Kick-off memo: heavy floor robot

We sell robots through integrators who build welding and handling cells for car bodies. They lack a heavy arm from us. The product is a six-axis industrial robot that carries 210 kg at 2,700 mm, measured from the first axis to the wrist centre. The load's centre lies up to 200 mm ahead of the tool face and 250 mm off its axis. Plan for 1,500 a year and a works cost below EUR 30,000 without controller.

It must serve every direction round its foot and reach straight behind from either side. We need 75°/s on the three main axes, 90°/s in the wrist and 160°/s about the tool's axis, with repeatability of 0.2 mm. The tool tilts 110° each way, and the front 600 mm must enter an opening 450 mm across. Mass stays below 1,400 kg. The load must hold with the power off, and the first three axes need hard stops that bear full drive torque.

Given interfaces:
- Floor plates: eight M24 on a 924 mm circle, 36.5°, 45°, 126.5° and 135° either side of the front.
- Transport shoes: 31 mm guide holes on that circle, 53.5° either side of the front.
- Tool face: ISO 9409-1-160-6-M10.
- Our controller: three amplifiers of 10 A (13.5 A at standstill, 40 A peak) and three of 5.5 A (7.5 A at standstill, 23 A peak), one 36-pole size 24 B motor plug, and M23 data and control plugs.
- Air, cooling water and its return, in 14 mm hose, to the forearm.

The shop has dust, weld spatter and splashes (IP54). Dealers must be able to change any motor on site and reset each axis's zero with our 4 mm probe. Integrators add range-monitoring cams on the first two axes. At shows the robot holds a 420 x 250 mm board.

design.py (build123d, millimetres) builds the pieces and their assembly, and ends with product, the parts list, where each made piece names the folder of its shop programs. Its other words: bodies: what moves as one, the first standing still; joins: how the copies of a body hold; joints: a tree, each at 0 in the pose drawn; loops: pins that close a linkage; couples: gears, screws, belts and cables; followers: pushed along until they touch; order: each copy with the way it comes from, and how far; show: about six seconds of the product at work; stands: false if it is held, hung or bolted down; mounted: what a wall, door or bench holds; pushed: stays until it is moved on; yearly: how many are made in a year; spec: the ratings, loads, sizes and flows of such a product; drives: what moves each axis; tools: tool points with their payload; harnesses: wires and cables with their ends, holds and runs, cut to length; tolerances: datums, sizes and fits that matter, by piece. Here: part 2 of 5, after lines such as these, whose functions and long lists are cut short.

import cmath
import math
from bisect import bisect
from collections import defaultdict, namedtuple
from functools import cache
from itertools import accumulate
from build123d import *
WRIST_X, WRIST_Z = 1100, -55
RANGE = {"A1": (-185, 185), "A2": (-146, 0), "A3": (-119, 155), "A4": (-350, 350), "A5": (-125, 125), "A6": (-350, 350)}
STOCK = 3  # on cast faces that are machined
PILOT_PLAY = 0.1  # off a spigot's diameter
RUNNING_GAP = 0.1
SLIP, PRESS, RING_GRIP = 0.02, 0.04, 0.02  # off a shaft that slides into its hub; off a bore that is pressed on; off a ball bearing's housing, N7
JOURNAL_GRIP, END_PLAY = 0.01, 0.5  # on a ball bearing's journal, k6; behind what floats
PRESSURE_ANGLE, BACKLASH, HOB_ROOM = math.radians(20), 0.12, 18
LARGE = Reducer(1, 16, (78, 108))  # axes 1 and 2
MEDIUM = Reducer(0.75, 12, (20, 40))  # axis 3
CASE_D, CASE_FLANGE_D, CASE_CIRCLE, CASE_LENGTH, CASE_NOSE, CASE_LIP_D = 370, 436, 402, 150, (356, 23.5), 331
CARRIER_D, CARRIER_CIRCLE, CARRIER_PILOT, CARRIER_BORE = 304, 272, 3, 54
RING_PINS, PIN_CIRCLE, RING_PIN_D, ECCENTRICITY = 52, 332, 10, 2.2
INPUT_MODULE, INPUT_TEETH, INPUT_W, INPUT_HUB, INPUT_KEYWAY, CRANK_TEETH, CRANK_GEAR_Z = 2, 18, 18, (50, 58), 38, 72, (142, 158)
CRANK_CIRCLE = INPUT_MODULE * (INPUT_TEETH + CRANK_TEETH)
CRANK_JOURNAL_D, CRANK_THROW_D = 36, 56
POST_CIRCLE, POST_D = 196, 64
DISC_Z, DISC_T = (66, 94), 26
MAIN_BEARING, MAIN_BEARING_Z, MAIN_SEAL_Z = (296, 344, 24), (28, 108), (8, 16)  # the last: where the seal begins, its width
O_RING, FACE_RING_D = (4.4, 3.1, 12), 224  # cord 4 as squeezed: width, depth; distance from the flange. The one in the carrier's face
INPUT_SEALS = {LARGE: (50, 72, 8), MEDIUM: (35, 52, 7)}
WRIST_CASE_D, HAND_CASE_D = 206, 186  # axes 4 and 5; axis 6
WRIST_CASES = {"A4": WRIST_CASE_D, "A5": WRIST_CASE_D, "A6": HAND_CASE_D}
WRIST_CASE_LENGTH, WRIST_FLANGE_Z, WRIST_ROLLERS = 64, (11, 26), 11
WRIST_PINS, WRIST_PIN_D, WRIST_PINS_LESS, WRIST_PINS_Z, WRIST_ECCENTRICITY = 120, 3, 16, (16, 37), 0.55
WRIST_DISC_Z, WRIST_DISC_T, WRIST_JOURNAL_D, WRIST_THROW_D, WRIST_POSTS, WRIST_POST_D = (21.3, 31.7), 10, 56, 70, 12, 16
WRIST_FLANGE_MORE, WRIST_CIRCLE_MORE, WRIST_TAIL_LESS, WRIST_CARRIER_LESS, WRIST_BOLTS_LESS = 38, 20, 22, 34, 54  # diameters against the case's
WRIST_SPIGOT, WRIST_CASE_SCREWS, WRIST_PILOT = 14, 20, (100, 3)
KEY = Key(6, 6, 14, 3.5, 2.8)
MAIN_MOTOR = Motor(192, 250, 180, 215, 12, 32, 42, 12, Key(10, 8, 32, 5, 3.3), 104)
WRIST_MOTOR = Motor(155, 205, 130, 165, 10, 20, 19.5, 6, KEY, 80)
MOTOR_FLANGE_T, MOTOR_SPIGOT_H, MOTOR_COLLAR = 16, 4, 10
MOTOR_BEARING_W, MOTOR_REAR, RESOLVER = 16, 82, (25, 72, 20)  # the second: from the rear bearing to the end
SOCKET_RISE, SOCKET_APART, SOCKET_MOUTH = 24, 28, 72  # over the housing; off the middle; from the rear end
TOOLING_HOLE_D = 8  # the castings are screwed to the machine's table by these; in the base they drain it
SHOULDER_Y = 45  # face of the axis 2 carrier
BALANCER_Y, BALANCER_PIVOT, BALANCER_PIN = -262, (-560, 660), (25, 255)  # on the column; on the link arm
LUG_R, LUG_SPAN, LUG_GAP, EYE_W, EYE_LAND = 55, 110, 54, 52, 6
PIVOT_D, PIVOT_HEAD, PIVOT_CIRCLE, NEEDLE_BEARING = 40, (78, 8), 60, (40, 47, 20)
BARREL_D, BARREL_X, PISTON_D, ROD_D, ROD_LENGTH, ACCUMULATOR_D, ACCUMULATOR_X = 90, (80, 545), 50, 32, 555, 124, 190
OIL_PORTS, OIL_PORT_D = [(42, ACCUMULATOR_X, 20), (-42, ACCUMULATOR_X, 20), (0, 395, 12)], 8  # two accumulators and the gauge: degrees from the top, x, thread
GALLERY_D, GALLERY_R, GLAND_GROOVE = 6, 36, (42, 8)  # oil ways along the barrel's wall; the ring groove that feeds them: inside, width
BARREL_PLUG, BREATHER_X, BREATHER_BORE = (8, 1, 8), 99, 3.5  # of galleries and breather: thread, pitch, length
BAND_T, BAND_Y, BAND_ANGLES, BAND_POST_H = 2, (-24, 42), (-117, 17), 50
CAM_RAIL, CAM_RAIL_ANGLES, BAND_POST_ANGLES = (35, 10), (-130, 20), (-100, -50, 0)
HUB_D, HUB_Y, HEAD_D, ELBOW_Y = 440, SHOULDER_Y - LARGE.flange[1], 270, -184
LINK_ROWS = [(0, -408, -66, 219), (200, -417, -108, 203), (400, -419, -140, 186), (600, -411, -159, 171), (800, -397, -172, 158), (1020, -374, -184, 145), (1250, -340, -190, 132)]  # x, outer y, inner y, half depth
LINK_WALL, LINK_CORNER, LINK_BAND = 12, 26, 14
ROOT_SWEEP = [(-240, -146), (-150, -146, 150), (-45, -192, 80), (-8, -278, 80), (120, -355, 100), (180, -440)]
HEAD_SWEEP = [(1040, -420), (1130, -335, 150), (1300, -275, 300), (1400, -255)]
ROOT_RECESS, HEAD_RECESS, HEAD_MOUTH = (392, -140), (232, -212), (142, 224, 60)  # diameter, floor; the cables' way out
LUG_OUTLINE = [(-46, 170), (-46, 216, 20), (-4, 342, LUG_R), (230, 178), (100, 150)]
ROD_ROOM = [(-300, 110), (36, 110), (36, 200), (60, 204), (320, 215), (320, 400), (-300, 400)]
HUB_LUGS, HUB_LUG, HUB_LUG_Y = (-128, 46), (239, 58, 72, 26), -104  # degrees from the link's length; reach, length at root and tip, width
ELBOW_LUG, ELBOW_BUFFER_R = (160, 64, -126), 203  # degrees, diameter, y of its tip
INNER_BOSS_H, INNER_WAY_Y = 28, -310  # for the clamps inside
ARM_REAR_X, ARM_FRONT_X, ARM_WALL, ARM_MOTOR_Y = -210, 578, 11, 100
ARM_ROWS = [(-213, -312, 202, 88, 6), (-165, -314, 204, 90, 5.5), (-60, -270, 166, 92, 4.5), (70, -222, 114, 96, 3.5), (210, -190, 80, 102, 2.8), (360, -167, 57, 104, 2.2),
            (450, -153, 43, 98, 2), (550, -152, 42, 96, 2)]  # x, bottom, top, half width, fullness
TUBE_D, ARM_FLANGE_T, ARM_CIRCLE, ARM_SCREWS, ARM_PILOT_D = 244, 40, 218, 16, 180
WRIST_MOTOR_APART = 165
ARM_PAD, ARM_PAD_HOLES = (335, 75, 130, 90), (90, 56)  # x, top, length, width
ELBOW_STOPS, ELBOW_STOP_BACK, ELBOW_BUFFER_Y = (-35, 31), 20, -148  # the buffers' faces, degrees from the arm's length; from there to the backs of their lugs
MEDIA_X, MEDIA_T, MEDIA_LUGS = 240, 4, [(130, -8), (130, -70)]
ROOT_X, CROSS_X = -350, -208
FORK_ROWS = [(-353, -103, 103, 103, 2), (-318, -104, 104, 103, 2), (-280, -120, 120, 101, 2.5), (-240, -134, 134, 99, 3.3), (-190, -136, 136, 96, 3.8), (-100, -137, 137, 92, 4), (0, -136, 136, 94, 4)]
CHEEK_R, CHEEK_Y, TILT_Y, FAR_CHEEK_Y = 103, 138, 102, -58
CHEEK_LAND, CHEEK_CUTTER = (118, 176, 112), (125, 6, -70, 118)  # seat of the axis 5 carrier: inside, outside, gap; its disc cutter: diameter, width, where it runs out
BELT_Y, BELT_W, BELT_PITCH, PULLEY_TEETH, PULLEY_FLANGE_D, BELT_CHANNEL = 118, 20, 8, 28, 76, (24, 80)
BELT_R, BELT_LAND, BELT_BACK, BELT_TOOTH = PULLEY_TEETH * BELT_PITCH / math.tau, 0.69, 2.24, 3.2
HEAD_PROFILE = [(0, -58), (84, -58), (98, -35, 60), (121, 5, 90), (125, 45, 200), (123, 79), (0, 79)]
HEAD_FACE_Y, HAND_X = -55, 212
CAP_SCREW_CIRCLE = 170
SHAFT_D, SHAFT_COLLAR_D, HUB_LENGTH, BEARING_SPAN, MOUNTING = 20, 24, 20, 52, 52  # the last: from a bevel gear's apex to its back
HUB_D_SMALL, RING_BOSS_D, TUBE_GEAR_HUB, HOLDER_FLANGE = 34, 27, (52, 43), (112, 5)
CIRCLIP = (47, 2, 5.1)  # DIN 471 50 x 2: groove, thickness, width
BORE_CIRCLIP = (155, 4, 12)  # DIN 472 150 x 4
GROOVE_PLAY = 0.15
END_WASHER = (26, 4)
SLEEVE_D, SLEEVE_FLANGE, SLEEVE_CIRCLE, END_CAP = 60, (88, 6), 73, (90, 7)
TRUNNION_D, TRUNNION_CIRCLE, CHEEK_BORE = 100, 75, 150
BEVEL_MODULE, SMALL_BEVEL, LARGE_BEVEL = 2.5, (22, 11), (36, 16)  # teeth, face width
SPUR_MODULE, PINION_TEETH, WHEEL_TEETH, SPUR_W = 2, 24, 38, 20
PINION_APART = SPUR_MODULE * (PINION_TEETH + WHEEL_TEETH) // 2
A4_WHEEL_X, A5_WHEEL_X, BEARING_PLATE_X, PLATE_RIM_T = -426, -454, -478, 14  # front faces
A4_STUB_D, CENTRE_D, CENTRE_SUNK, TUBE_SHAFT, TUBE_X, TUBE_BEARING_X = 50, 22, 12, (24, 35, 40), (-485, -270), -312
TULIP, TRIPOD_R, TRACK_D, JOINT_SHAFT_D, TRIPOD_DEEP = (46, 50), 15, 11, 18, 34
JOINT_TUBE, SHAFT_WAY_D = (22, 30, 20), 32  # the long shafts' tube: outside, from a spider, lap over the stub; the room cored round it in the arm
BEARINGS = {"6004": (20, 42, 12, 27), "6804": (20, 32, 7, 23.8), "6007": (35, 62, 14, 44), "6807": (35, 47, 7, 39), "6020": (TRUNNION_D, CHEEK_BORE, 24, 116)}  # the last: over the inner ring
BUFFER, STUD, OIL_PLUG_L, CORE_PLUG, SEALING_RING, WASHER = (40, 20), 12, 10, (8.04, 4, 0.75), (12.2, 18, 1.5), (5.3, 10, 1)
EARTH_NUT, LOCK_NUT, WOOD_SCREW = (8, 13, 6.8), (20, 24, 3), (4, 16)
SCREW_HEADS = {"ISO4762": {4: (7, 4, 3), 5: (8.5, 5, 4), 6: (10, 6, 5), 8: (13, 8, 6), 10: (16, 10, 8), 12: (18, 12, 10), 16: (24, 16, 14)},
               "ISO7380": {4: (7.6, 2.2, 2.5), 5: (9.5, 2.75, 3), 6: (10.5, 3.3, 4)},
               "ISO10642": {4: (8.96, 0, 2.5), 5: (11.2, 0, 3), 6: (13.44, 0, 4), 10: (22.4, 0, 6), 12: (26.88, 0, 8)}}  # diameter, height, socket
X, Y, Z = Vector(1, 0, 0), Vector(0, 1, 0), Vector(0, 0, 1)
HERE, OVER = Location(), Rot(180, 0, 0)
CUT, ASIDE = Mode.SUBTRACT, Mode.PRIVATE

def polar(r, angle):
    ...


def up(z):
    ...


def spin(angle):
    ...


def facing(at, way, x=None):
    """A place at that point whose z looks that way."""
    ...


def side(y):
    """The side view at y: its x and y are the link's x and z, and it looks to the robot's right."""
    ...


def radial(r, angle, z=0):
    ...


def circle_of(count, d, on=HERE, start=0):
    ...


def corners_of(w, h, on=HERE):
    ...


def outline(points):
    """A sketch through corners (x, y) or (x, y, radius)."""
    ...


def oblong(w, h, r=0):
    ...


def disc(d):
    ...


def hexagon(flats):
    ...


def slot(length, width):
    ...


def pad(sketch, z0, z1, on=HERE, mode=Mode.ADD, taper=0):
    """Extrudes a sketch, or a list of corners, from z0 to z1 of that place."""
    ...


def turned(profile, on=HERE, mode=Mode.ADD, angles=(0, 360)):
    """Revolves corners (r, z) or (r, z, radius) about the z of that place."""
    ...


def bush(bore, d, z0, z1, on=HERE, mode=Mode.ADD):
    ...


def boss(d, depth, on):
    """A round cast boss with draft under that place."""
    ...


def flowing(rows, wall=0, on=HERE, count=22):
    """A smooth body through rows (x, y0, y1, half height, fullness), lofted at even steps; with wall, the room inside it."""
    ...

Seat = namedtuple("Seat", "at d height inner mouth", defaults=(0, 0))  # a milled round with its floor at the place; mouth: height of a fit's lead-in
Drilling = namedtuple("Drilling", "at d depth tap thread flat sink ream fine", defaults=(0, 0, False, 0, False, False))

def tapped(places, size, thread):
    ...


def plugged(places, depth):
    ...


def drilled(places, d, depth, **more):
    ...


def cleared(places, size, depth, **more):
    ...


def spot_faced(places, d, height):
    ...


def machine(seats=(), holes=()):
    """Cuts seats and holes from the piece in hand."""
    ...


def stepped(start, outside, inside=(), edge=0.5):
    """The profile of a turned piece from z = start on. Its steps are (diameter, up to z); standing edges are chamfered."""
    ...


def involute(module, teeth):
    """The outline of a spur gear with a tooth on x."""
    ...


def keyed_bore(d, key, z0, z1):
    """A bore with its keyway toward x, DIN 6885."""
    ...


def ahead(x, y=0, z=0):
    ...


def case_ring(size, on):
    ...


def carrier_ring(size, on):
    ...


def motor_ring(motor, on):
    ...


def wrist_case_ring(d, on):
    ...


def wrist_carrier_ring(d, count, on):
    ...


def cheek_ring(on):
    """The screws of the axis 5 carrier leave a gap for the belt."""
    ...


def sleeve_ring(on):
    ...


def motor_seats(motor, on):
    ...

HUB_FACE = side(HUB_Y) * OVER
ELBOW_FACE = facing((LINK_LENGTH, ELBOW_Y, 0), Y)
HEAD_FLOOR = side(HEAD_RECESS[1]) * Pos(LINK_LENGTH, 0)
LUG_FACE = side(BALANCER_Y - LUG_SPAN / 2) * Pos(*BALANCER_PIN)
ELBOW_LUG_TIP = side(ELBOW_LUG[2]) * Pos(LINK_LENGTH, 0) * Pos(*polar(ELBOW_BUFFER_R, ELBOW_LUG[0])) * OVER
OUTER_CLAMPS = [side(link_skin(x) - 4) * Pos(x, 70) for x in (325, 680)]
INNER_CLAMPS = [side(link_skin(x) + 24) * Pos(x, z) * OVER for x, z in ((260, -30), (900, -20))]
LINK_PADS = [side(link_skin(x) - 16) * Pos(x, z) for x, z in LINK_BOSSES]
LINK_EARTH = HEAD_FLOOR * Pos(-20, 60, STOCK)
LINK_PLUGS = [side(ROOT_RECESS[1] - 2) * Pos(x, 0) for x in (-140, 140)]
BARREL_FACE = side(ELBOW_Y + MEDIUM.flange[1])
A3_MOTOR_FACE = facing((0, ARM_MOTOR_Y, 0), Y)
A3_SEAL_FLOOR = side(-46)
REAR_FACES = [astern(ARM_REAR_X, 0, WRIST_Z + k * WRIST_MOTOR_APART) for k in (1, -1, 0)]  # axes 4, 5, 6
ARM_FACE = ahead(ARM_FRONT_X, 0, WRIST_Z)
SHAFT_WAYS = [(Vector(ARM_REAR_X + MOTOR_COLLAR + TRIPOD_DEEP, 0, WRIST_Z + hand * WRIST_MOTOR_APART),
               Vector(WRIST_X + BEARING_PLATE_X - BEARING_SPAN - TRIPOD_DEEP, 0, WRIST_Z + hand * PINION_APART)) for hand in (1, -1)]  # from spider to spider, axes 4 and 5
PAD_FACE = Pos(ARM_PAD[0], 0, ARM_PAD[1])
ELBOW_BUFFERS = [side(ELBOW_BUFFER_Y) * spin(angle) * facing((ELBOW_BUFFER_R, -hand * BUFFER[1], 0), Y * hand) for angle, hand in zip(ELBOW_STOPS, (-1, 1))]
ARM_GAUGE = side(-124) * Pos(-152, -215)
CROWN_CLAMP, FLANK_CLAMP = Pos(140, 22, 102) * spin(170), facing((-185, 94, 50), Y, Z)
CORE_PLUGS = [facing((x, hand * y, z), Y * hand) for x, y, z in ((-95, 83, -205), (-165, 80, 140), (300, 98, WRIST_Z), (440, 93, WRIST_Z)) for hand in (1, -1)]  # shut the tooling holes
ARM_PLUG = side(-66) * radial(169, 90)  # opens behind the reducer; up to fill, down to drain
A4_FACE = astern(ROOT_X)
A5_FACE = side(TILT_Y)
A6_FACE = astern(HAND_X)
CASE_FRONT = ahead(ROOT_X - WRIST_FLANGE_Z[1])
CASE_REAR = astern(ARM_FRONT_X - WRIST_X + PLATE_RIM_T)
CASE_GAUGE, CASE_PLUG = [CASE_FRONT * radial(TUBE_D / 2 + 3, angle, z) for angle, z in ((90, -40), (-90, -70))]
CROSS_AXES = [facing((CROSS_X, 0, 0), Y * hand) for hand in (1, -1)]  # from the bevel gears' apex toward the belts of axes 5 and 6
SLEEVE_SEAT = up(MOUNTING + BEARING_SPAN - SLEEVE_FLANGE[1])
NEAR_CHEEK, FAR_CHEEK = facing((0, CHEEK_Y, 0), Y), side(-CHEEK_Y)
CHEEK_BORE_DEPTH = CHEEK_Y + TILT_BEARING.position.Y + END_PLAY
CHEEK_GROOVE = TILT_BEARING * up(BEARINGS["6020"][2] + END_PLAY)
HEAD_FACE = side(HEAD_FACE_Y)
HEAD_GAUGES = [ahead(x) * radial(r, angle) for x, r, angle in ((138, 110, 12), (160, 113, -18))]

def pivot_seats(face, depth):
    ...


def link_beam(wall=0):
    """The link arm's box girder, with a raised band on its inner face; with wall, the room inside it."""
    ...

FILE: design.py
@cache
def cast_link_arm():
    with BuildPart() as link:
        add(link_beam())
        pad(disc(HUB_D), -STOCK, 330, side(HUB_Y))
        pad(disc(HEAD_D), -140, CARRIER_PILOT + STOCK, ELBOW_FACE)
        pad([*ROOT_SWEEP, (ROOT_SWEEP[0][0], ROOT_SWEEP[-1][1])], -300, 300, mode=CUT)
        pad([*HEAD_SWEEP, (HEAD_SWEEP[-1][0], HEAD_SWEEP[0][1])], -300, 300, mode=CUT)
        pad(LUG_OUTLINE, -LUG_SPAN - 22, STOCK, side(BALANCER_Y - LUG_SPAN / 2))
        pad(ROD_ROOM, -LUG_GAP / 2, LUG_GAP / 2, side(BALANCER_Y), CUT)
        drums = [pad(disc(HUB_D - 2), 0, -100, side(ROOT_RECESS[1]), ASIDE), pad(disc(HEAD_D - 2), STOCK, -50, HEAD_FLOOR, ASIDE),
                 pad(oblong(240, LUG_GAP + 2 * LINK_WALL), 186, 240, Pos(120, BALANCER_Y), ASIDE)]
        add(link_beam(LINK_WALL) - drums, mode=CUT)
        turned([(0, 0), (ROOT_RECESS[0] / 2, 0, 5), (ROOT_RECESS[0] / 2, 320), (0, 320)], side(ROOT_RECESS[1]), CUT)
        turned([(0, STOCK), (HEAD_RECESS[0] / 2, STOCK), (HEAD_RECESS[0] / 2 + 3, 220), (0, 220)], HEAD_FLOOR, CUT)
        pad(oblong(*HEAD_MOUTH), 100, 220, HEAD_FLOOR * Pos(-HEAD_MOUTH[0] / 2, 0), CUT)
        turned([(0, -59), (CASE_D / 2 - STOCK - 1, -59, 8), (CASE_D / 2 - STOCK, 10), (0, 10)], HUB_FACE, CUT)
        reach, root, tip, width = HUB_LUG
        for angle in HUB_LUGS:
            pad([(212, -root / 2), (reach, -tip / 2, 3), (reach, tip / 2, 3), (212, root / 2)], -width / 2, width / 2, side(HUB_LUG_Y) * spin(angle))
        turned([(0, -72), (ELBOW_LUG[1] / 2, -72), (ELBOW_LUG[1] / 2, 0, 14), (0, 0)], ELBOW_LUG_TIP)
        for place in LINK_PADS:
            boss(30, 27, place)
        for place in OUTER_CLAMPS + INNER_CLAMPS + LINK_PLUGS + [clamp * OVER * up(INNER_BOSS_H) for clamp in INNER_CLAMPS]:
            boss(34, 14, place)
    return link.part


LINK_SEATS = [
    Seat(HUB_FACE, HUB_D + 6, 6), Seat(HUB_FACE * up(LARGE.flange[1] - CASE_LENGTH - 2), CASE_D, 50, mouth=CASE_LENGTH + 2 - LARGE.flange[1]),
    Seat(ELBOW_FACE * up(2), 336, 14), Seat(ELBOW_FACE, CARRIER_D * MEDIUM.scale, 5, mouth=2),
    Seat(HEAD_FLOOR, HEAD_RECESS[0] - 4, 6, inner=180), *pivot_seats(LUG_FACE, LUG_SPAN + 1),
]
LINK_HOLES = [
    *tapped(case_ring(LARGE, HUB_FACE), 16, 34), *cleared(carrier_ring(MEDIUM, ELBOW_FACE), 12, ELBOW_Y - HEAD_RECESS[1]), *tapped(circle_of(2, PIVOT_CIRCLE, LUG_FACE), 8, 16),
    *tapped(OUTER_CLAMPS, 12, 24), *plugged(LINK_PLUGS, 24), *tapped([*LINK_PADS, LINK_EARTH], 8, 14),
    *cleared([place * OVER * up(INNER_BOSS_H) for place in INNER_CLAMPS], 12, INNER_BOSS_H),
]
LINK_TOOLING = [hole for x, outer, inner, _ in LINK_ROWS[2:5] for hole in drilled([side(outer) * Pos(x, -45), side(inner) * Pos(x, -45) * OVER], TOOLING_HOLE_D, 20)]
LINK_TOOLING += drilled([side(ROOT_RECESS[1]) * Pos(place.position.X, 0) * up(2) for place in LINK_PLUGS], TOOLING_HOLE_D, 24)


@cache
def make_link_arm():
    with BuildPart() as link:
        add(cast_link_arm())
        machine(LINK_SEATS, LINK_TOOLING + LINK_HOLES)
    return link.part


@cache
def arm_room(wall=ARM_WALL):
    return flowing([(ARM_REAR_X + 2 * wall, *ARM_ROWS[0][1:]), *ARM_ROWS[1:]], wall, side(0))


@cache
def cast_arm():
    barrel, flange = CASE_FLANGE_D * MEDIUM.scale / 2, TUBE_D / 2
    with BuildPart() as arm:
        # the two lugs for the buffers of axis 3, on a web
        faces = [sorted(((place * Pos(k, 0)).position for k in (-48, 24)), key=lambda p: p.length) for place in ELBOW_BUFFERS]
        (a, b), (d, c) = [[(p.X, p.Z) for p in face] for face in faces]
        pad([a, (*b, 4), (ELBOW_BUFFER_R + 42, -8, 200), (*c, 4), d], -48, 22, side(ELBOW_BUFFER_Y))
        turned([(100, -22), (260, -22), (260, 30), (100, 30)], side(ELBOW_BUFFER_Y), CUT, (ELBOW_STOPS[0] + ELBOW_STOP_BACK, ELBOW_STOPS[1] - ELBOW_STOP_BACK))
        add(flowing(ARM_ROWS, on=side(0)))
        pad(oblong(*ARM_PAD[2:], 12), STOCK, -45, PAD_FACE, taper=-4)
        for y, z in MEDIA_LUGS:
            pad([(60, z - 20), (y + 14, z - 15, 12), (y + 14, z + 15, 12), (60, z + 20)], -30, 0, ahead(MEDIA_X))
        boss(44, 58, ARM_GAUGE)
        add(arm_room(), mode=CUT)
        turned([(0, -108), (40, -108), (60, -100), (barrel - 40, -104, 20), (barrel - 11, -97, 10), (barrel + 1, -42, 80), (barrel, STOCK), (0, STOCK)], BARREL_FACE)
        boss(30, 20, ARM_PLUG)
        for place in (CROWN_CLAMP, FLANK_CLAMP):
            boss(30, 27, place)
        for rear, front in SHAFT_WAYS:
            pad(disc(SHAFT_WAY_D), 0, (front - rear).length, facing(rear, front - rear), CUT)
        turned([(0, -86), (CASE_D * MEDIUM.scale / 2 - STOCK - 2, -86, 6), (CASE_D * MEDIUM.scale / 2 - STOCK, 8), (0, 8)], BARREL_FACE, CUT)
        pad(oblong(MAIN_MOTOR.square + 6, MAIN_MOTOR.square + 6, 34), STOCK, -35, A3_MOTOR_FACE, taper=-3)
        pad(disc(MAIN_MOTOR.spigot - 20), -60, 10, A3_MOTOR_FACE, CUT)
        turned([(0, -ARM_FLANGE_T), (flange, -ARM_FLANGE_T, 4), (flange, STOCK), (0, STOCK)], ARM_FACE)
        pad(disc(ARM_PILOT_D - 4), -68, 10, ARM_FACE, CUT)
        for face in REAR_FACES:
            pad(disc(WRIST_MOTOR.spigot - 14), -30, 10, face, CUT)
    return arm.part


ARM_SEATS = [
    Seat(BARREL_FACE, CASE_FLANGE_D * MEDIUM.scale + 5, 30), Seat(BARREL_FACE * up(-74), CASE_D * MEDIUM.scale, 78, mouth=74),
    Seat(A3_SEAL_FLOOR, INPUT_SEALS[MEDIUM][1], 14, mouth=12), Seat(A3_SEAL_FLOOR * up(-11), 40, 12),
    Seat(A3_MOTOR_FACE, 262, 6), *motor_seats(MAIN_MOTOR, A3_MOTOR_FACE),
    Seat(ARM_FACE, TUBE_D + 6, 6), Seat(ARM_FACE * up(-10), ARM_PILOT_D, 14, mouth=10),
    *[Seat(face, 270, 6) for face in REAR_FACES], *[seat for face in REAR_FACES for seat in motor_seats(WRIST_MOTOR, face)],
    Seat(PAD_FACE, 156, 5),
]
ARM_RING = circle_of(ARM_SCREWS, ARM_CIRCLE, ARM_FACE * up(-ARM_FLANGE_T) * OVER)
ARM_HOLES = [
    *tapped(case_ring(MEDIUM, BARREL_FACE), 12, 29), *tapped(motor_ring(MAIN_MOTOR, A3_MOTOR_FACE), 12, 23),
    *tapped([place for face in REAR_FACES for place in motor_ring(WRIST_MOTOR, face)], 10, 26),
    *cleared(circle_of(ARM_SCREWS, ARM_CIRCLE, ARM_FACE), 10, ARM_FLANGE_T),
    *tapped(corners_of(*ARM_PAD_HOLES, PAD_FACE), 8, 18), *tapped([ahead(MEDIA_X, *lug) for lug in MEDIA_LUGS], 8, 19),
    *tapped(ELBOW_BUFFERS, 8, 14), *tapped([ARM_GAUGE, CROWN_CLAMP, FLANK_CLAMP], 12, 15),
    *plugged([ARM_PLUG], 38),
]
ARM_TOOLING = drilled([place * up(CORE_PLUG[1] + 8) for place in CORE_PLUGS], TOOLING_HOLE_D, 24)


@cache
def make_arm():
    with BuildPart() as arm:
        add(cast_arm())
        machine(ARM_SEATS, ARM_TOOLING + ARM_HOLES)
    return arm.part


GEAR_CASE_LENGTH = CASE_FRONT.position.X - CASE_REAR.position.X


@cache
def cast_gear_case():
    r, end = TUBE_D / 2, -GEAR_CASE_LENGTH
    with BuildPart() as case:
        turned([(WRIST_CASE_D / 2 - STOCK, STOCK), (r, STOCK), (r, end - STOCK), (ARM_PILOT_D / 2 - STOCK, end - STOCK), (ARM_PILOT_D / 2 - STOCK, end + 14),
                (r - 22, end + 26, 8), (r - 22, -20)], CASE_FRONT)
        for place in (CASE_GAUGE, CASE_PLUG):
            boss(30, 8, place)
    return case.part


GEAR_CASE_SEATS = [
    Seat(CASE_FRONT, TUBE_D + 6, 6), Seat(CASE_FRONT * up(-WRIST_SPIGOT - 1), WRIST_CASE_D, 20, mouth=WRIST_SPIGOT + 1),
    Seat(CASE_REAR, TUBE_D + 6, 6), Seat(CASE_REAR * up(-20), ARM_PILOT_D, 24, mouth=20),
]
GEAR_CASE_HOLES = [
    *tapped(wrist_case_ring(WRIST_CASE_D, CASE_FRONT), 8, 18), *tapped(circle_of(ARM_SCREWS, ARM_CIRCLE, CASE_REAR), 10, 24),
    *tapped([CASE_GAUGE], 12, 14), *plugged([CASE_PLUG], 28),
]


@cache
def make_gear_case():
    with BuildPart() as case:
        add(cast_gear_case())
        machine(GEAR_CASE_SEATS, GEAR_CASE_HOLES)
    return case.part


NECK_PROFILE = [(0, 0), (86, 0), (100, 106, 40), (101, 146, 20), (112, 166, 8), (112, HAND_X - WRIST_FLANGE_Z[1] + STOCK), (0, HAND_X - WRIST_FLANGE_Z[1] + STOCK)]
NECK_ROOM = [(0, CHEEK_R + 1), (102.5, CHEEK_R + 1), (102.5, 141), (115, 163), (115, 300), (0, 300)]


@cache
def cast_fork():
    limit = RANGE["A5"][1]
    with BuildPart() as fork:
        add(flowing(FORK_ROWS))
        turned([(0, -CHEEK_Y - STOCK), (CHEEK_R, -CHEEK_Y - STOCK), (CHEEK_R, -TILT_Y + 10), (CHEEK_R - 12, -FAR_CHEEK_Y - 10), (CHEEK_R - 2, 95, 100), (CHEEK_R - 3, CHEEK_Y + STOCK), (0, CHEEK_Y + STOCK)], side(0))
        for axis in CROSS_AXES:
            turned([(0, 90), (66, 90), (51, CHEEK_Y + STOCK, 3), (0, CHEEK_Y + STOCK)], axis)
        # the room that the tilting body sweeps
        turned([(0, -TILT_Y - 1), (128, -TILT_Y - 1), (129, 0, 60), (106, -FAR_CHEEK_Y, 5), (0, -FAR_CHEEK_Y)], side(0), CUT)
        for hand in (1, -1):
            neck = turned([(0, 20), (NECK_ROOM[1][0], 20), *NECK_ROOM[2:]], Rot(0, hand * limit, 0) * ahead(0), ASIDE)
            add(neck - pad(disc(2 * CHEEK_R + 3), -200, 200, side(0), ASIDE), mode=CUT)
        turned([*[(z, r - 0.5) for r, z in NECK_ROOM[1:-1]], *[(z, 0.5 - r) for r, z in NECK_ROOM[-2:0:-1]]], side(0), CUT, (-limit, limit))
        pad((disc(CHEEK_LAND[1]) - disc(CHEEK_LAND[0]) - Pos(-CHEEK_R, 0) * oblong(2 * CHEEK_R, CHEEK_LAND[2])).face(), -2, STOCK, A5_FACE)
        # gear chamber and belt channels
        turned([(0, 10), (47, 10), (47, -24), (62, -32, 6), (80, -50, 10), (80, -78, 10), (51, -92, 6), (51, ROOT_X - CROSS_X), (0, ROOT_X - CROSS_X)], A4_FACE, CUT)
        turned([(0, -160), (42, -160), (42, -101), (27, -101), (27, -54), (53, -54, 4), (53, 54, 4), (27, 54), (27, 101), (42, 101), (42, 160), (0, 160)], CROSS_AXES[0], CUT)
        for hand in (1, -1):
            pad(oblong(*BELT_CHANNEL, 1), CROSS_X, 0, ahead(0, hand * (BELT_Y + 1)), CUT)
        pad(disc(86), -50, 10, NEAR_CHEEK, CUT)
        r, floor = CHEEK_BORE / 2 - STOCK, STOCK - CHEEK_BORE_DEPTH
        turned([(0, -90), (r - 5, -90), (r - 5, floor), (r, floor, 3), (r, 10), (0, 10)], FAR_CHEEK, CUT)
    return fork.part


def sleeve_seats(axis, top):
    depth = BEARING_SPAN - SLEEVE_FLANGE[1] + 4
    return [Seat(axis * SLEEVE_SEAT, END_CAP[0], top + 2, mouth=top), Seat(axis * SLEEVE_SEAT * up(-depth), SLEEVE_D, depth + 2, mouth=depth)]


FORK_SEATS = [
    Seat(A4_FACE, 216, 6), Seat(A4_FACE * up(-HOLDER_FLANGE[1]), HOLDER_FLANGE[0], 8), Seat(A4_FACE * up(-28), WRIST_PILOT[0], 26, mouth=23),
    *[seat for axis in CROSS_AXES for seat in (Seat(axis * up(CHEEK_Y), 110, 6), *sleeve_seats(axis, CHEEK_Y - SLEEVE_SEAT.position.Z))],
    Seat(NEAR_CHEEK, 2 * CHEEK_R + 4, 6), Seat(FAR_CHEEK, 2 * CHEEK_R + 4, 6),
    Seat(NEAR_CHEEK * up(-5), 90, 8, mouth=5),
    Seat(FAR_CHEEK * up(-CHEEK_BORE_DEPTH), CHEEK_BORE, CHEEK_BORE_DEPTH + STOCK, mouth=CHEEK_BORE_DEPTH),  # H7, for the trunnion's bearing and the cap
]
FORK_HOLES = [
    *tapped(wrist_carrier_ring(WRIST_CASE_D, WRIST_POSTS, A4_FACE), 10, 21), *tapped([place for axis in CROSS_AXES for place in sleeve_ring(axis * SLEEVE_SEAT)], 5, 12),
    *cleared(cheek_ring(NEAR_CHEEK), 8, CHEEK_Y - TILT_Y + STOCK), *tapped(circle_of(4, CAP_SCREW_CIRCLE, FAR_CHEEK, 45), 5, 14),
]


@cache
def make_fork():
    with BuildPart() as fork:
        add(cast_fork())
        d, width, x, z = CHEEK_CUTTER
        pad(disc(CHEEK_LAND[1] + 10), 0, width, A5_FACE, CUT)
        for hand in (1, -1):
            pad(slot(d - x, d), 0, width, A5_FACE * Pos(x / 2, hand * z), CUT)
        machine(FORK_SEATS, FORK_HOLES)
        pad(disc(BORE_CIRCLIP[0]), 0, BORE_CIRCLIP[1] + GROOVE_PLAY, CHEEK_GROOVE, CUT)
    return fork.part


A5_SEAT, A6_SEAT = [face * up(WRIST_FLANGE_Z[1]) * OVER for face in (A5_FACE, A6_FACE)]
WRIST_POCKET = WRIST_CASE_LENGTH - WRIST_FLANGE_Z[1] + 2

@cache
def cast_tilting_body():
    with BuildPart() as body:
        turned(NECK_PROFILE, ahead(0))
        turned([(0, -FAR_CHEEK_Y - 8), (CHEEK_R + 5, -FAR_CHEEK_Y - 8, 8), (CHEEK_R + 7, 130), (0, 130)], side(0), CUT)
        turned([(0, 2), (123, 2), (123.5, 60), (0, 60)], A5_SEAT, CUT)
        turned(HEAD_PROFILE, facing((0, 0, 0), Y))
        for place in HEAD_GAUGES:
            boss(26, 18, place)
        for d, seat in ((WRIST_CASE_D, A5_SEAT), (HAND_CASE_D, A6_SEAT)):
            turned([(0, -WRIST_POCKET), (d / 2 - 8, -WRIST_POCKET, 3), (d / 2 - STOCK, -WRIST_SPIGOT), (d / 2 - STOCK, 10), (0, 10)], seat, CUT)
        turned([(0, 0), (27, 0), (27, 101), (42, 101), (42, 120), (58, 130, 5), (60, 150), (0, 150)], ahead(0), CUT)
        pad([(50, -72, 12), (50, 72, 12), (-40, 72, 30), (-80, 28, 30), (-80, -28, 30), (-40, -72, 30)], -40, 34, side(0), CUT)
        pad(disc(SLEEVE_D - 2 * STOCK), -30, 10, HEAD_FACE, CUT)
    return body.part


TILTING_SEATS = [
    *[seat for d, face in ((WRIST_CASE_D, A5_SEAT), (HAND_CASE_D, A6_SEAT))
      for seat in (Seat(face, d + WRIST_FLANGE_MORE + 7, 30), Seat(face * up(-WRIST_SPIGOT - 1), d, 20, mouth=WRIST_SPIGOT + 1))],
    Seat(ahead(0) * SLEEVE_SEAT, END_CAP[0], 40), sleeve_seats(ahead(0), 0)[1],
    Seat(HEAD_FACE, 180, 6), Seat(HEAD_FACE * up(-22), SLEEVE_D, 26, mouth=22),
]
TILTING_HOLES = [
    *tapped(wrist_case_ring(WRIST_CASE_D, A5_SEAT) + wrist_case_ring(HAND_CASE_D, A6_SEAT), 8, 18), *tapped(sleeve_ring(ahead(0) * SLEEVE_SEAT), 5, 12),
    *tapped(circle_of(6, TRUNNION_CIRCLE, HEAD_FACE), 6, 24), *tapped(HEAD_GAUGES, 12, 14),
]


@cache
def make_tilting_body():
    with BuildPart() as body:
        add(cast_tilting_body())
        machine(TILTING_SEATS, TILTING_HOLES)
    return body.part


# ================================================================ standard parts
@cache
def make_screw(standard, size, length):
    head, height, socket = SCREW_HEADS[standard][size]
    r, big = size / 2, head / 2
    top = {"ISO4762": [(r, 0), (big, 0), (big, 0.9 * height), (big - 0.1 * height, height), (0, height)],
           "ISO7380": [(r, 0), (big, 0), (big, 0.2 * height), (0.8 * big, 0.65 * height), (0.5 * big, height), (0, height)],
           "ISO10642": [(r, r - big), (big, 0), (0, 0)]}[standard]
    with BuildPart() as screw:
        turned([(0, -length), (r - 0.5, -length), (r, 0.5 - length), *top])
        pad(hexagon(socket), height - size / 2, height + 1, mode=CUT)
    return screw.part


@cache
def make_ring(bore, d, width):
    with BuildPart() as ring:
        bush(bore, d, 0, width)
    return ring.part


def make_bearing_inner(number):
    bore, _, width, shoulder = BEARINGS[number]
    return make_ring(bore, shoulder, width)


def make_bearing_outer(number):
    """Balls, cage and seals are drawn as one with this ring"""
    _, d, width, shoulder = BEARINGS[number]
    return make_ring(shoulder + RUNNING_GAP, d, width)


@cache
def make_shaft_seal(bore, d, width):
    """DIN 3760 A, its air side on z = 0."""
    r, room = bore / 2, (d - bore) / 2
    shape = [(0.16, 0), (1, 0), (1, 0.9), (0.93, 1), (0.72, 1), (0.72, 0.28), (0.26, 0.28), (0.3, 0.95), (0.17, 0.95), (0, 0.76), (0, 0.68), (0.15, 0.28)]
    with BuildPart() as seal:
        turned([(r + u * room, v * width) for u, v in shape])
    return seal.part


@cache
def make_key(key):
    with BuildPart() as piece:
        pad(slot(key.length, key.width), 0, key.height)
    return piece.part


@cache
def make_circlip():
    groove, thickness, width = CIRCLIP
    with BuildPart() as clip:
        pad(disc(groove + 1.6 * width), 0, thickness, Pos(-0.2 * width, 0))
        pad(oblong(8, 17, 2), 0, thickness, Pos(groove / 2 + 2.5, 0))
        pad(disc(groove), 0, thickness, mode=CUT)
        pad(oblong(20, 6.3), 0, thickness, Pos(groove / 2, 0), CUT)
    return clip.part


@cache
def make_bore_circlip():
    groove, thickness, width = BORE_CIRCLIP
    with BuildPart() as clip:
        pad(disc(groove), 0, thickness)
        pad(disc(groove - 1.6 * width), 0, thickness, Pos(0.2 * width, 0), CUT)
        pad(oblong(width, 44, 3), 0, thickness, Pos(groove / 2 - 0.8 * width, 0))
        pad(oblong(50, 16), 0, thickness, Pos(groove / 2, 0), CUT)
    return clip.part


@cache
def make_oil_plug():
    with BuildPart() as plug:
        turned(stepped(-OIL_PLUG_L, [(16, 0)]))  # its taper is left out
        pad(hexagon(8), -5, 0, mode=CUT)
    return plug.part


@cache
def make_core_plug():
    d, height, wall = CORE_PLUG
    with BuildPart() as plug:
        turned([(0, 0), (d / 2, 0, 1), (d / 2, height), (d / 2 - wall, height), (d / 2 - wall, wall), (0, wall)])
    return plug.part


@cache
def make_wood_screw():
    size, length = WOOD_SCREW
    with BuildPart() as screw:
        turned([(0, -length), (0.15, -length), (size / 2, 1.2 * size - length), (size / 2, -size / 2), (size, 0), (0, 0)])
    return screw.part


@cache
def make_nut(size, flats, height):
    with BuildPart() as nut:
        pad(hexagon(flats), 0, height)
        pad(disc(size), 0, height, mode=CUT)
    return nut.part


@cache
def make_buffer():
    with BuildPart() as buffer:
        turned([(0, -STUD), (4, -STUD), (4, 0), (BUFFER[0] / 2, 0), (BUFFER[0] / 2, BUFFER[1], 3), (0, BUFFER[1])])
    return buffer.part


@cache
def make_band_post():
    with BuildPart() as post:
        pad(hexagon(10), 0, BAND_POST_H)
        pad(disc(6), -8, 0)
        machine(holes=tapped([up(BAND_POST_H)], 6, 12))
    return post.part


# ================================================================ cycloidal reducers
def cycloid(pins, circle, pin_d, throw):
    """The outline of a disc that rolls in a ring of pins: it has one lobe less than these."""
    def point(t):
        path = circle / 2 * cmath.exp(1j * t) - throw * cmath.exp(1j * pins * t)
        outward = circle / 2 * cmath.exp(1j * t) - throw * pins * cmath.exp(1j * pins * t)
        spot = path - (pin_d / 2 + RUNNING_GAP) * outward / abs(outward)
        return Vector(spot.real, spot.imag)

    lobe = Edge.make_spline([point(math.pi * (1 - math.cos(math.pi * k / 16)) / (pins - 1)) for k in range(17)])
    return Face(Wire([spin(360 * k / (pins - 1)) * lobe for k in range(pins - 1)]))


def pin_ring(pins, circle, pin_d):
    """The room inside a ring of pins that lie half in their grooves."""
    step, half = 360 / pins, 2 * math.degrees(math.asin(pin_d / circle / 2))
    arcs = [Edge.make_three_point_arc(polar(circle / 2, -half), ((circle - pin_d) / 2, 0), polar(circle / 2, half)),
            Edge.make_line(polar(circle / 2, half), polar(circle / 2, step - half))]
    return Face(Wire([spin(step * k) * arc for k in range(pins) for arc in arcs]))


def crank_places(size):
    return circle_of(3, CRANK_CIRCLE * size.scale, start=90)


def post_places(size):
    return circle_of(3, POST_CIRCLE * size.scale, start=30)


def carrier_threads(size):
    return tapped(carrier_ring(size, OVER), size.screw, 2 * size.screw - 2 * size.scale)


BAND_POSTS = [radial(CASE_D / 2, angle, SHOULDER_Y - sum(BAND_Y) / 2) for angle in BAND_POST_ANGLES]
BAND_THREADS = [Drilling(place, 5, 11, 6, 10) for place in BAND_POSTS]


@cache
def make_reducer_case(size):
    k, (front, back) = size.scale, size.flange
    r, rim, nose, bore, end = (k * v for v in (CASE_D / 2, CASE_FLANGE_D / 2, CASE_NOSE[0] / 2, MAIN_BEARING[1] / 2, CASE_LENGTH))
    spigot, ring = r - PILOT_PLAY / 2, (k * (MAIN_BEARING_Z[0] + MAIN_BEARING[2]), k * MAIN_BEARING_Z[1])
    groove = [(spigot - deep * O_RING[1], back + O_RING[2] + along * (O_RING[0] + 1)) for deep, along in ((0, 0), (1, 0), (1, 1), (0, 1))]
    with BuildPart() as case:
        turned([(0, ring[0]), (bore, ring[0]), (bore, 6 * k), (nose, 6 * k), (nose, k * CASE_NOSE[1]), (r, k * CASE_NOSE[1]), (r, front), (rim - 1, front), (rim, front + 1), (rim, back),
                (spigot, back), *groove, (spigot, end - 2), (spigot - 1, end), (k * CASE_LIP_D / 2, end), (k * CASE_LIP_D / 2, end - 17 * k), (bore, end - 17 * k), (bore, ring[1]), (0, ring[1])])
        pad(pin_ring(RING_PINS, k * PIN_CIRCLE, k * RING_PIN_D), *ring, mode=CUT)
        machine(holes=cleared(case_ring(size, up(back)), size.screw, back - front) + BAND_THREADS * (size == LARGE))
    return case.part


@cache
def make_reducer_carrier(size):
    k, r, seat, (first, second), width = size.scale, CARRIER_D / 2 - PILOT_PLAY / 2, MAIN_BEARING[0] / 2, MAIN_BEARING_Z, MAIN_BEARING[2]
    bore, end = CARRIER_BORE / 2, CRANK_GEAR_Z[0] - 3
    with BuildPart() as carrier:
        for plate in ([(bore, 0), (r - 1, 0), (r, 1), (r, first), (seat, first), (seat, first + width), (bore, first + width)],
                      [(bore, second), (seat, second), (seat, second + width), (r, second + width), (r, end), (bore, end)]):
            turned([(k * u, k * v) for u, v in plate])
        for place in post_places(size):
            pad(disc(k * POST_D), k * (first + width), k * second, place)
        for place in crank_places(size):
            pad(disc(k * CRANK_JOURNAL_D + RUNNING_GAP), k * first - RUNNING_GAP, k * end, place, CUT)
        bush(k * FACE_RING_D - 1, k * FACE_RING_D + 2 * O_RING[0] + 1, 0, O_RING[1], mode=CUT)
        machine(holes=carrier_threads(size))
    return carrier.part


@cache
def make_reducer_disc(size):
    k = size.scale
    with BuildPart() as piece:
        pad(cycloid(RING_PINS, k * PIN_CIRCLE, k * RING_PIN_D, k * ECCENTRICITY), -k * DISC_T / 2, k * DISC_T / 2)
        for places, d in ((crank_places(size), k * CRANK_THROW_D + RUNNING_GAP), (post_places(size), k * (POST_D + 3 * ECCENTRICITY)), ([HERE], k * CARRIER_BORE)):
            machine(holes=drilled([place * up(DISC_T) for place in places], d, 2 * DISC_T))
    return piece.part


@cache
def make_reducer_crank(size):
    k = size.scale
    with BuildPart() as crank:
        pad(disc(k * CRANK_JOURNAL_D), k * MAIN_BEARING_Z[0], k * CRANK_GEAR_Z[0])
        for hand, z in zip((1, -1), DISC_Z):
            pad(disc(k * CRANK_THROW_D), k * (z - DISC_T / 2 - 0.9), k * (z + DISC_T / 2 + 0.9), Pos(hand * k * ECCENTRICITY, 0))
        pad(involute(k * INPUT_MODULE, CRANK_TEETH), k * CRANK_GEAR_Z[0], k * CRANK_GEAR_Z[1])
    return crank.part


def make_main_bearing(size, outer):
    bore, d, width = (size.scale * v for v in MAIN_BEARING)
    return make_ring((bore + d) / 2 + RUNNING_GAP, d, width) if outer else make_ring(bore, (bore + d) / 2, width)


def make_main_seal(size):
    return make_shaft_seal(size.scale * (CARRIER_D - PILOT_PLAY), size.scale * MAIN_BEARING[1], size.scale * MAIN_SEAL_Z[1])


@cache
def make_o_ring(size):
    """As it lies squeezed in its groove."""
    width, depth, _ = O_RING
    r = size.scale * CASE_D / 2 - PILOT_PLAY / 2
    with BuildPart() as ring:
        turned([(r - depth, 0.5, 1.4), (r, 0.5, 1.4), (r, width + 0.5, 1.4), (r - depth, width + 0.5, 1.4)])
    return ring.part


@cache
def make_face_ring(size):
    (width, depth, _), r = O_RING, size.scale * FACE_RING_D / 2
    with BuildPart() as ring:
        turned([(r, 0, 1.4), (r + width, 0, 1.4), (r + width, depth, 1.4), (r, depth, 1.4)])
    return ring.part


@cache
def make_wrist_case(d):
    r, (front, back), (low, high), bore = d / 2 - PILOT_PLAY / 2, WRIST_FLANGE_Z, WRIST_PINS_Z, (d - WRIST_CARRIER_LESS) / 2 + RUNNING_GAP
    rim, tail, race = (d + WRIST_FLANGE_MORE) / 2, (d - WRIST_TAIL_LESS) / 2, (d - WRIST_CARRIER_LESS) / 2 + WRIST_ROLLERS
    with BuildPart() as case:
        turned([(0, low), (race, low), (race, low - WRIST_ROLLERS), (bore, low - WRIST_ROLLERS), (bore, 2), (r - 1, 2), (r, 3), (r, front), (rim, front, 3), (rim, back), (r, back),
                (r, back + WRIST_SPIGOT - 0.6), (r - 0.6, back + WRIST_SPIGOT), (tail, back + WRIST_SPIGOT), (tail, WRIST_CASE_LENGTH), (bore, WRIST_CASE_LENGTH), (bore, high), (0, high)])
        pad(pin_ring(WRIST_PINS, d - WRIST_PINS_LESS, WRIST_PIN_D), low, high, mode=CUT)
        machine(holes=cleared(wrist_case_ring(d, up(back)), 8, back - front))
    return case.part


def make_wrist_rollers(d):
    return make_ring(d - WRIST_CARRIER_LESS + RUNNING_GAP, d - WRIST_CARRIER_LESS + 2 * WRIST_ROLLERS, WRIST_ROLLERS)


WRIST_CARRIER_HOLES = {"A4": cleared(wrist_carrier_ring(WRIST_CASE_D, WRIST_POSTS, OVER), 10, WRIST_CASE_LENGTH),
                       "A5": tapped(wrist_carrier_ring(WRIST_CASE_D, 20, OVER), 8, 14), "A6": tapped(wrist_carrier_ring(HAND_CASE_D, WRIST_POSTS, OVER), 8, 19)}
TILT_INPUT_THREAD = tapped([up(HUB_LENGTH + 2) * OVER], 6, 15)


@cache
def make_wrist_carrier(axis):
    d, (low, high) = WRIST_CASES[axis], WRIST_PINS_Z
    with BuildPart() as carrier:
        turned(stepped(0, [(d - WRIST_CARRIER_LESS, low)], [(WRIST_PILOT[0], WRIST_PILOT[1] + 0.5), (WRIST_JOURNAL_D + RUNNING_GAP, low)]))
        bush(WRIST_JOURNAL_D + RUNNING_GAP, d - WRIST_CARRIER_LESS, high, WRIST_CASE_LENGTH - 2)
        add([pad(disc(WRIST_POST_D), low, high, place, ASIDE) for place in wrist_carrier_ring(d, WRIST_POSTS, HERE)])
        machine(holes=[hole._replace(depth=hole.thread + 0.5, flat=True) if axis == "A5" else hole for hole in WRIST_CARRIER_HOLES[axis]])
    return carrier.part


@cache
def make_wrist_disc(d):
    with BuildPart() as piece:
        pad(cycloid(WRIST_PINS, d - WRIST_PINS_LESS, WRIST_PIN_D, WRIST_ECCENTRICITY), -WRIST_DISC_T / 2, WRIST_DISC_T / 2)
        machine(holes=[*drilled(wrist_carrier_ring(d, WRIST_POSTS, up(WRIST_DISC_T)), WRIST_POST_D + 2 * (WRIST_ECCENTRICITY + RUNNING_GAP), 2 * WRIST_DISC_T),
                       *drilled([up(WRIST_DISC_T)], WRIST_THROW_D + RUNNING_GAP, 2 * WRIST_DISC_T)])
    return piece.part


@cache
def make_wrist_eccentric(axis):
    """The input shaft: hollow with a keyed stub on axis 4, with a keyed socket on axes 5 and 6."""
    wheel, socket = ROOT_X - A4_WHEEL_X, HAND_X - MOUNTING - BEARING_SPAN
    with BuildPart() as shaft:
        pad(disc(WRIST_JOURNAL_D), WRIST_PILOT[1] + 1, wheel if axis == "A4" else WRIST_CASE_LENGTH - 2)
        for hand, z in zip((1, -1), WRIST_DISC_Z):
            pad(disc(WRIST_THROW_D), z - WRIST_DISC_T / 2 - 0.2, z + WRIST_DISC_T / 2 + 0.2, Pos(hand * WRIST_ECCENTRICITY, 0))
        if axis == "A4":
            turned(stepped(wheel - 1, [(A4_STUB_D - SLIP, wheel + SPUR_W + 6.5)]))
            bush(CIRCLIP[0], A4_STUB_D + 1, wheel + SPUR_W, wheel + SPUR_W + CIRCLIP[1] + GROOVE_PLAY, mode=CUT)
            pad(oblong(2 * (KEY.height - KEY.depth), KEY.width), wheel, wheel + SPUR_W - 2, Pos(A4_STUB_D / 2, 0))
            pad(disc(TUBE_SHAFT[2] + 2), 0, 2 * wheel, mode=CUT)
        elif axis == "A5":
            pad(disc(HUB_D_SMALL), 0, 6)
            keyed_bore(SHAFT_D, KEY, -2, HUB_LENGTH + 2)
            machine(holes=TILT_INPUT_THREAD)
        else:
            turned(stepped(WRIST_CASE_LENGTH - 3, [(HUB_D_SMALL, socket - 1), (RING_BOSS_D, socket)]))
            keyed_bore(SHAFT_D, KEY, socket - HUB_LENGTH - 2, socket)
    return shaft.part


# ================================================================ servomotors: z from the flange toward the rear
def motor_sockets(motor):
    """The mouths of the power and the resolver socket, which look toward the flange."""
    return [Pos(hand * SOCKET_APART, motor.square / 2 + SOCKET_RISE, motor.length - SOCKET_MOUTH) * OVER for hand in (1, -1)]


def shaft_thread(motor):
    return tapped([up(-MOTOR_COLLAR - motor.shaft_length) * OVER], motor.centre, 2.5 * motor.centre)


def motor_key(motor):
    return radial(motor.shaft / 2 - motor.key.depth, 0, -MOTOR_COLLAR - round(motor.shaft_length / 2))


@cache
def make_motor_housing(motor):
    s, length, journal = motor.square, motor.length, motor.shaft / 2 + 3
    room, seat, rear = round(0.41 * s), 2 * journal, length - MOTOR_REAR
    with BuildPart() as housing:
        pad(oblong(s - 6, s - 6, 14), MOTOR_FLANGE_T, length - 25)
        pad(oblong(s, s, 16), rear, length - 25)
        for k in range(4):
            for u in (-0.16, -0.08, 0, 0.08, 0.16):
                pad(oblong(6, 0.04 * s), MOTOR_FLANGE_T, rear, spin(90 * k) * Pos(s / 2 - 3, u * s))
        for place in motor_ring(motor._replace(circle=motor.circle + 80), HERE):
            pad(oblong(56 + 2.2 * motor.screw, 56 + 2.2 * motor.screw, motor.screw), MOTOR_FLANGE_T, length, place, CUT)
        pad((oblong(s, s) & disc(motor.circle + 28)).face(), 0, MOTOR_FLANGE_T)
        turned(stepped(-MOTOR_SPIGOT_H, [(motor.spigot - PILOT_PLAY, 1)]))
        turned([(0, length - 25), (0.33 * s, length - 25), (0.32 * s, length, 5), (0, length)])
        for mouth in motor_sockets(motor):
            turned([(0, -1), (7, -1), (7, -12), (10, -12), (10, 0), (11.5, 0), (11.5, -14), (13, -14), (13, -44, 6), (0, -44)], mouth)
            pad(oblong(28, 28, 3), SOCKET_RISE - 4, SOCKET_RISE + 1, mouth * facing((0, 0, -30), Y))
            pad(disc(22), 0, SOCKET_RISE, mouth * facing((0, 0, -30), Y))
        turned([(0, -5), (journal + 0.5, -5), (journal + 0.5, 2), (seat, 2), (seat, 2 + MOTOR_BEARING_W), (room, 2 + MOTOR_BEARING_W), (room, rear), (seat, rear), (seat, rear + MOTOR_BEARING_W),
                (room, rear + MOTOR_BEARING_W), (room, length - 30), (RESOLVER[1] / 2, length - 30), (RESOLVER[1] / 2, length - 6), (0, length - 6)], mode=CUT)
        machine(holes=cleared(motor_ring(motor, up(MOTOR_FLANGE_T)), motor.screw, MOTOR_FLANGE_T))
    return housing.part


@cache
def make_motor_rotor(motor):
    journal, rear, front = motor.shaft + 6, motor.length - MOTOR_REAR, 2 + MOTOR_BEARING_W
    with BuildPart() as rotor:
        turned(stepped(-MOTOR_COLLAR - motor.shaft_length, [(motor.shaft - SLIP, -MOTOR_COLLAR), (journal, front + RUNNING_GAP), (journal + 8, front + 16), (motor.rotor, rear - 16),
                                                            (journal + 8, rear - RUNNING_GAP), (journal, rear + 24), (motor.rotor, rear + 28), (RESOLVER[0] - 1, motor.length - 8)]))
        pad(slot(motor.key.length, motor.key.width), 0, motor.key.height, motor_key(motor), CUT)
        machine(holes=shaft_thread(motor))
    return rotor.part


@cache
def make_motor_stator(motor):
    bore, r, z0, z1 = motor.rotor / 2 + 1, round(0.41 * motor.square), 2 + MOTOR_BEARING_W, motor.length - MOTOR_REAR
    with BuildPart() as stator:
        turned([(bore, z0 + 16), (bore + 3, z0 + 16), (bore + 3, z0 + 2, 6), (r - 4, z0 + 2, 6), (r - 4, z0 + 16), (r, z0 + 16),
                (r, z1 - 16), (r - 4, z1 - 16), (r - 4, z1 - 2, 6), (bore + 3, z1 - 2, 6), (bore + 3, z1 - 16), (bore, z1 - 16)])
    return stator.part


@cache
def make_motor_brake(motor):
    rear = motor.length - MOTOR_REAR
    with BuildPart() as brake:
        bush(motor.shaft + 16, motor.rotor + 24, rear + MOTOR_BEARING_W, motor.length - 30)
        pad(disc(motor.rotor + 4), rear + 23.8, rear + 28.2, mode=CUT)
    return brake.part


def make_motor_bearing(motor):
    return make_ring(motor.shaft + 6 + RUNNING_GAP, 2 * motor.shaft + 12, MOTOR_BEARING_W)


# ================================================================ bought parts of the wrist drives
@cache
def make_bevel_gear(teeth, width, on_tube=False):
    """A mitre gear, z from its apex."""
    cone, pitch = BEVEL_MODULE * teeth / math.sqrt(2), math.pi / 4
    base, root, tip = math.asin(math.sin(pitch) * math.cos(PRESSURE_ANGLE)), pitch - math.atan(1.25 * BEVEL_MODULE / cone), pitch + math.atan(BEVEL_MODULE / cone)
    unwound = lambda g: math.acos(math.cos(g) / math.cos(base)) / math.sin(base) - math.acos(math.tan(base) / math.tan(g)) if g > base else 0
    flank = [(math.tan(g), math.degrees((math.pi / 2 - BACKLASH / BEVEL_MODULE) / teeth + unwound(pitch) - unwound(g))) for g in (root + (tip - root) * k / 4 for k in range(5))]
    rim = lambda g, r: (r * math.sin(g) / math.cos(g - pitch), r * math.cos(g) / math.cos(g - pitch))
    (toe, heel), floor = [[rim(g, r) for g in (root - 0.04, tip + 0.01)] for r in (cone - width, cone)], MOUNTING - HUB_LENGTH
    back, hub = (CROSS_X - TUBE_BEARING_X, TUBE_GEAR_HUB) if on_tube else (MOUNTING, (HUB_D_SMALL, RING_BOSS_D))
    with BuildPart() as gear:
        turned([(0, floor), (END_WASHER[0] / 2 + 0.5, floor), (END_WASHER[0] / 2 + 0.5, toe[0][1]), *toe, *heel[::-1], (hub[0] / 2, heel[0][1]), (hub[0] / 2, back - 1),
                (hub[1] / 2, back - 1), (hub[1] / 2, back), (0, back)])
        loft([up(z) * outline([polar(z * r, 360 * k / teeth + hand * half) for k in range(teeth) for hand in (-1, 1) for r, half in flank[::-hand]]) for z in (10, back + 1)],
             ruled=True, mode=Mode.INTERSECT)
        if on_tube:
            turned(stepped(0, [(HUB_D_SMALL + 3, MOUNTING), (BEARINGS["6804"][1] - RING_GRIP, MOUNTING + BEARINGS["6804"][2]), (RING_BOSS_D + 1, back)], edge=0), mode=CUT)
            keyed_bore(TUBE_SHAFT[1] + JOURNAL_GRIP - PRESS, KEY, CROSS_X - TUBE_X[1] - 1, back)
        else:
            keyed_bore(SHAFT_D, KEY, 0, back)
    return gear.part


@cache
def make_pulley(flanged):
    r, middle = BELT_R - BELT_LAND, BELT_Y - MOUNTING - BEARING_SPAN
    low, high, step = middle - BELT_W / 2 - 1, middle + BELT_W / 2 + 1, 360 / PULLEY_TEETH
    with BuildPart() as pulley:
        pad([polar(r - deep * BELT_TOOTH, step * (k + along)) for k in range(PULLEY_TEETH) for deep, along in ((0, -0.15), (0, 0.15), (1, 0.3), (1, 0.7))], low, high)
        for z in (low - 1.5, high) * flanged:
            pad(disc(PULLEY_FLANGE_D), z, z + 1.5)
        pad(disc(RING_BOSS_D), 0, low)
        pad(disc(END_WASHER[0] + 1), HUB_LENGTH, high + 2, mode=CUT)
        keyed_bore(SHAFT_D, KEY, 0, HUB_LENGTH)
    return pulley.part


@cache
def make_belt():
    """Its teeth are drawn on the free runs only"""
    span, r = -CROSS_X, BELT_R - BELT_LAND
    with BuildPart() as belt:
        pad(slot(span + 2 * (r + BELT_BACK), 2 * (r + BELT_BACK)), -BELT_W / 2, BELT_W / 2, Pos(span / 2, 0))
        pad(slot(span + 2 * r, 2 * r), -BELT_W / 2, BELT_W / 2, Pos(span / 2, 0), CUT)
        for hand in (1, -1):
            teeth = [(x + along, hand * (r - deep * BELT_TOOTH)) for x in range(3 * BELT_PITCH, span - 2 * BELT_PITCH, BELT_PITCH) for along, deep in ((-2.7, 0), (-1.5, 1), (1.5, 1), (2.7, 0))]
            pad([*teeth, (teeth[-1][0], hand * (r + 1)), (teeth[0][0], hand * (r + 1))], -BELT_W / 2, BELT_W / 2)
    return belt.part


@cache
def make_tulip():
    d, length = TULIP
    with BuildPart() as tulip:
        turned(stepped(0, [(RING_BOSS_D, 1), (HUB_D_SMALL, HUB_LENGTH - 5), (d, length)]))
        pad(disc(END_WASHER[0] + 1), HUB_LENGTH, length, mode=CUT)
        for track in circle_of(3, 2 * TRIPOD_R):
            pad(disc(TRACK_D), HUB_LENGTH + 3, length, track, CUT)
        keyed_bore(SHAFT_D, KEY, 0, HUB_LENGTH)
    return tulip.part


@cache
def make_joint_shaft(offset=WRIST_MOTOR_APART - PINION_APART):
    """A tube with a stub and a spider at each end, for housings that lie so far out of line."""
    length = math.hypot(WRIST_X + BEARING_PLATE_X - BEARING_SPAN - ARM_REAR_X - MOTOR_COLLAR - 2 * TRIPOD_DEEP + (0 if offset else CENTRE_SUNK), offset)
    r, tip, roller = JOINT_SHAFT_D / 2, TRIPOD_DEEP - HUB_LENGTH - END_WASHER[1] - END_PLAY, (TRACK_D - (0.5 if offset else 0.06)) / 2
    d, start, lap = JOINT_TUBE
    with BuildPart() as shaft:
        turned([(0, -tip), (r, -tip, r - 0.5), (r, length + tip, r - 0.5), (0, length + tip)] if offset else stepped(-tip, [(2 * r, length + tip)]))
        turned(stepped(start, [(d, length - start)], edge=1))
        pad(disc(JOINT_SHAFT_D), start + lap, length - start - lap, mode=CUT)
        for z in (0, length):
            for angle in (0, 120, 240):
                turned([(0, -8), (3, -8), *[polar(roller, a) for a in range(-48, 61, 12)], (0, polar(roller, 60)[1])], radial(TRIPOD_R, angle, z))
    return shaft.part


# ================================================================ counterbalance: x from the pivot on the column toward the pin on the link arm
def pivot_eye(r, reach):
    pad(disc(2 * r), -EYE_W / 2, EYE_W / 2)
    pad(oblong(abs(reach), 1.3 * r), 2 - EYE_W / 2, EYE_W / 2 - 2, Pos(reach / 2, 0))
    turned(stepped(-EYE_W, [(NEEDLE_BEARING[1] - PRESS, -EYE_LAND / 2), (NEEDLE_BEARING[1] - 2, EYE_LAND / 2), (NEEDLE_BEARING[1] - PRESS, EYE_W)], edge=0), mode=CUT)


# The rod pulls, so the oil stands on its side of the piston. It leaves by a ring groove in the gland, beyond the end of the stroke,
# and runs back to each port through a gallery in the wall. The room behind the piston holds air, and has a breather underneath.
PORT_R, GLAND_X, COLLAR_X = BARREL_D / 2 + 8, BARREL_X[1] - 50, BARREL_X[1] - 8
BARREL_PORTS = [Drilling(ahead(0) * radial(PORT_R, angle, x), OIL_PORT_D, PORT_R - GALLERY_R, size, STUD + 3) for angle, x, size in OIL_PORTS]
*ACCUMULATORS, BALANCER_GAUGE = [port.at for port in BARREL_PORTS]
GALLERIES = [Drilling(ahead(COLLAR_X) * Pos(*polar(GALLERY_R, angle)), GALLERY_D, COLLAR_X - x + GALLERY_D, BARREL_PLUG[0], BARREL_PLUG[2] + 3) for angle, x, _ in OIL_PORTS]
BREATHER = Drilling(ahead(0) * radial(BARREL_D / 2 - 1, 180, BREATHER_X), GALLERY_D, (BARREL_D - PISTON_D) / 2, BARREL_PLUG[0], BARREL_PLUG[2] + 3)


@cache
def make_balancer_barrel():
    start, end = BARREL_X
    with BuildPart() as barrel:
        turned(stepped(start, [(BARREL_D, end - 44), (BARREL_D + 8, COLLAR_X), (ROD_D + 30, end)], edge=3), ahead(0))
        pivot_eye(45, start + 5)
        for place in [*ACCUMULATORS, BALANCER_GAUGE]:
            pad(disc(40), -20, 0, place)
        turned(stepped(start + 15, [(PISTON_D + RUNNING_GAP, GLAND_X), (ROD_D + RUNNING_GAP, end)], edge=0), ahead(0), CUT)
        bush(GLAND_GROOVE[0], 2 * GALLERY_R, 0, GLAND_GROOVE[1], ahead(GLAND_X), CUT)
        machine(holes=GALLERIES)
        machine(holes=[*BARREL_PORTS, *spot_faced([BREATHER.at], 12, 2), BREATHER])
    return barrel.part


@cache
def make_barrel_plug(breather=False):
    """Shuts the mouth of a gallery, set in thread sealant; or, bored through, holds the breather's sintered filter."""
    d, _, length = BARREL_PLUG
    with BuildPart() as plug:
        turned(stepped(-length, [(d, 0)]))  # taper and filter are left out
        pad(hexagon(d / 2), -length / 2, 0, mode=CUT)
        if breather:
            pad(disc(BREATHER_BORE), -length, 0, mode=CUT)
    return plug.part
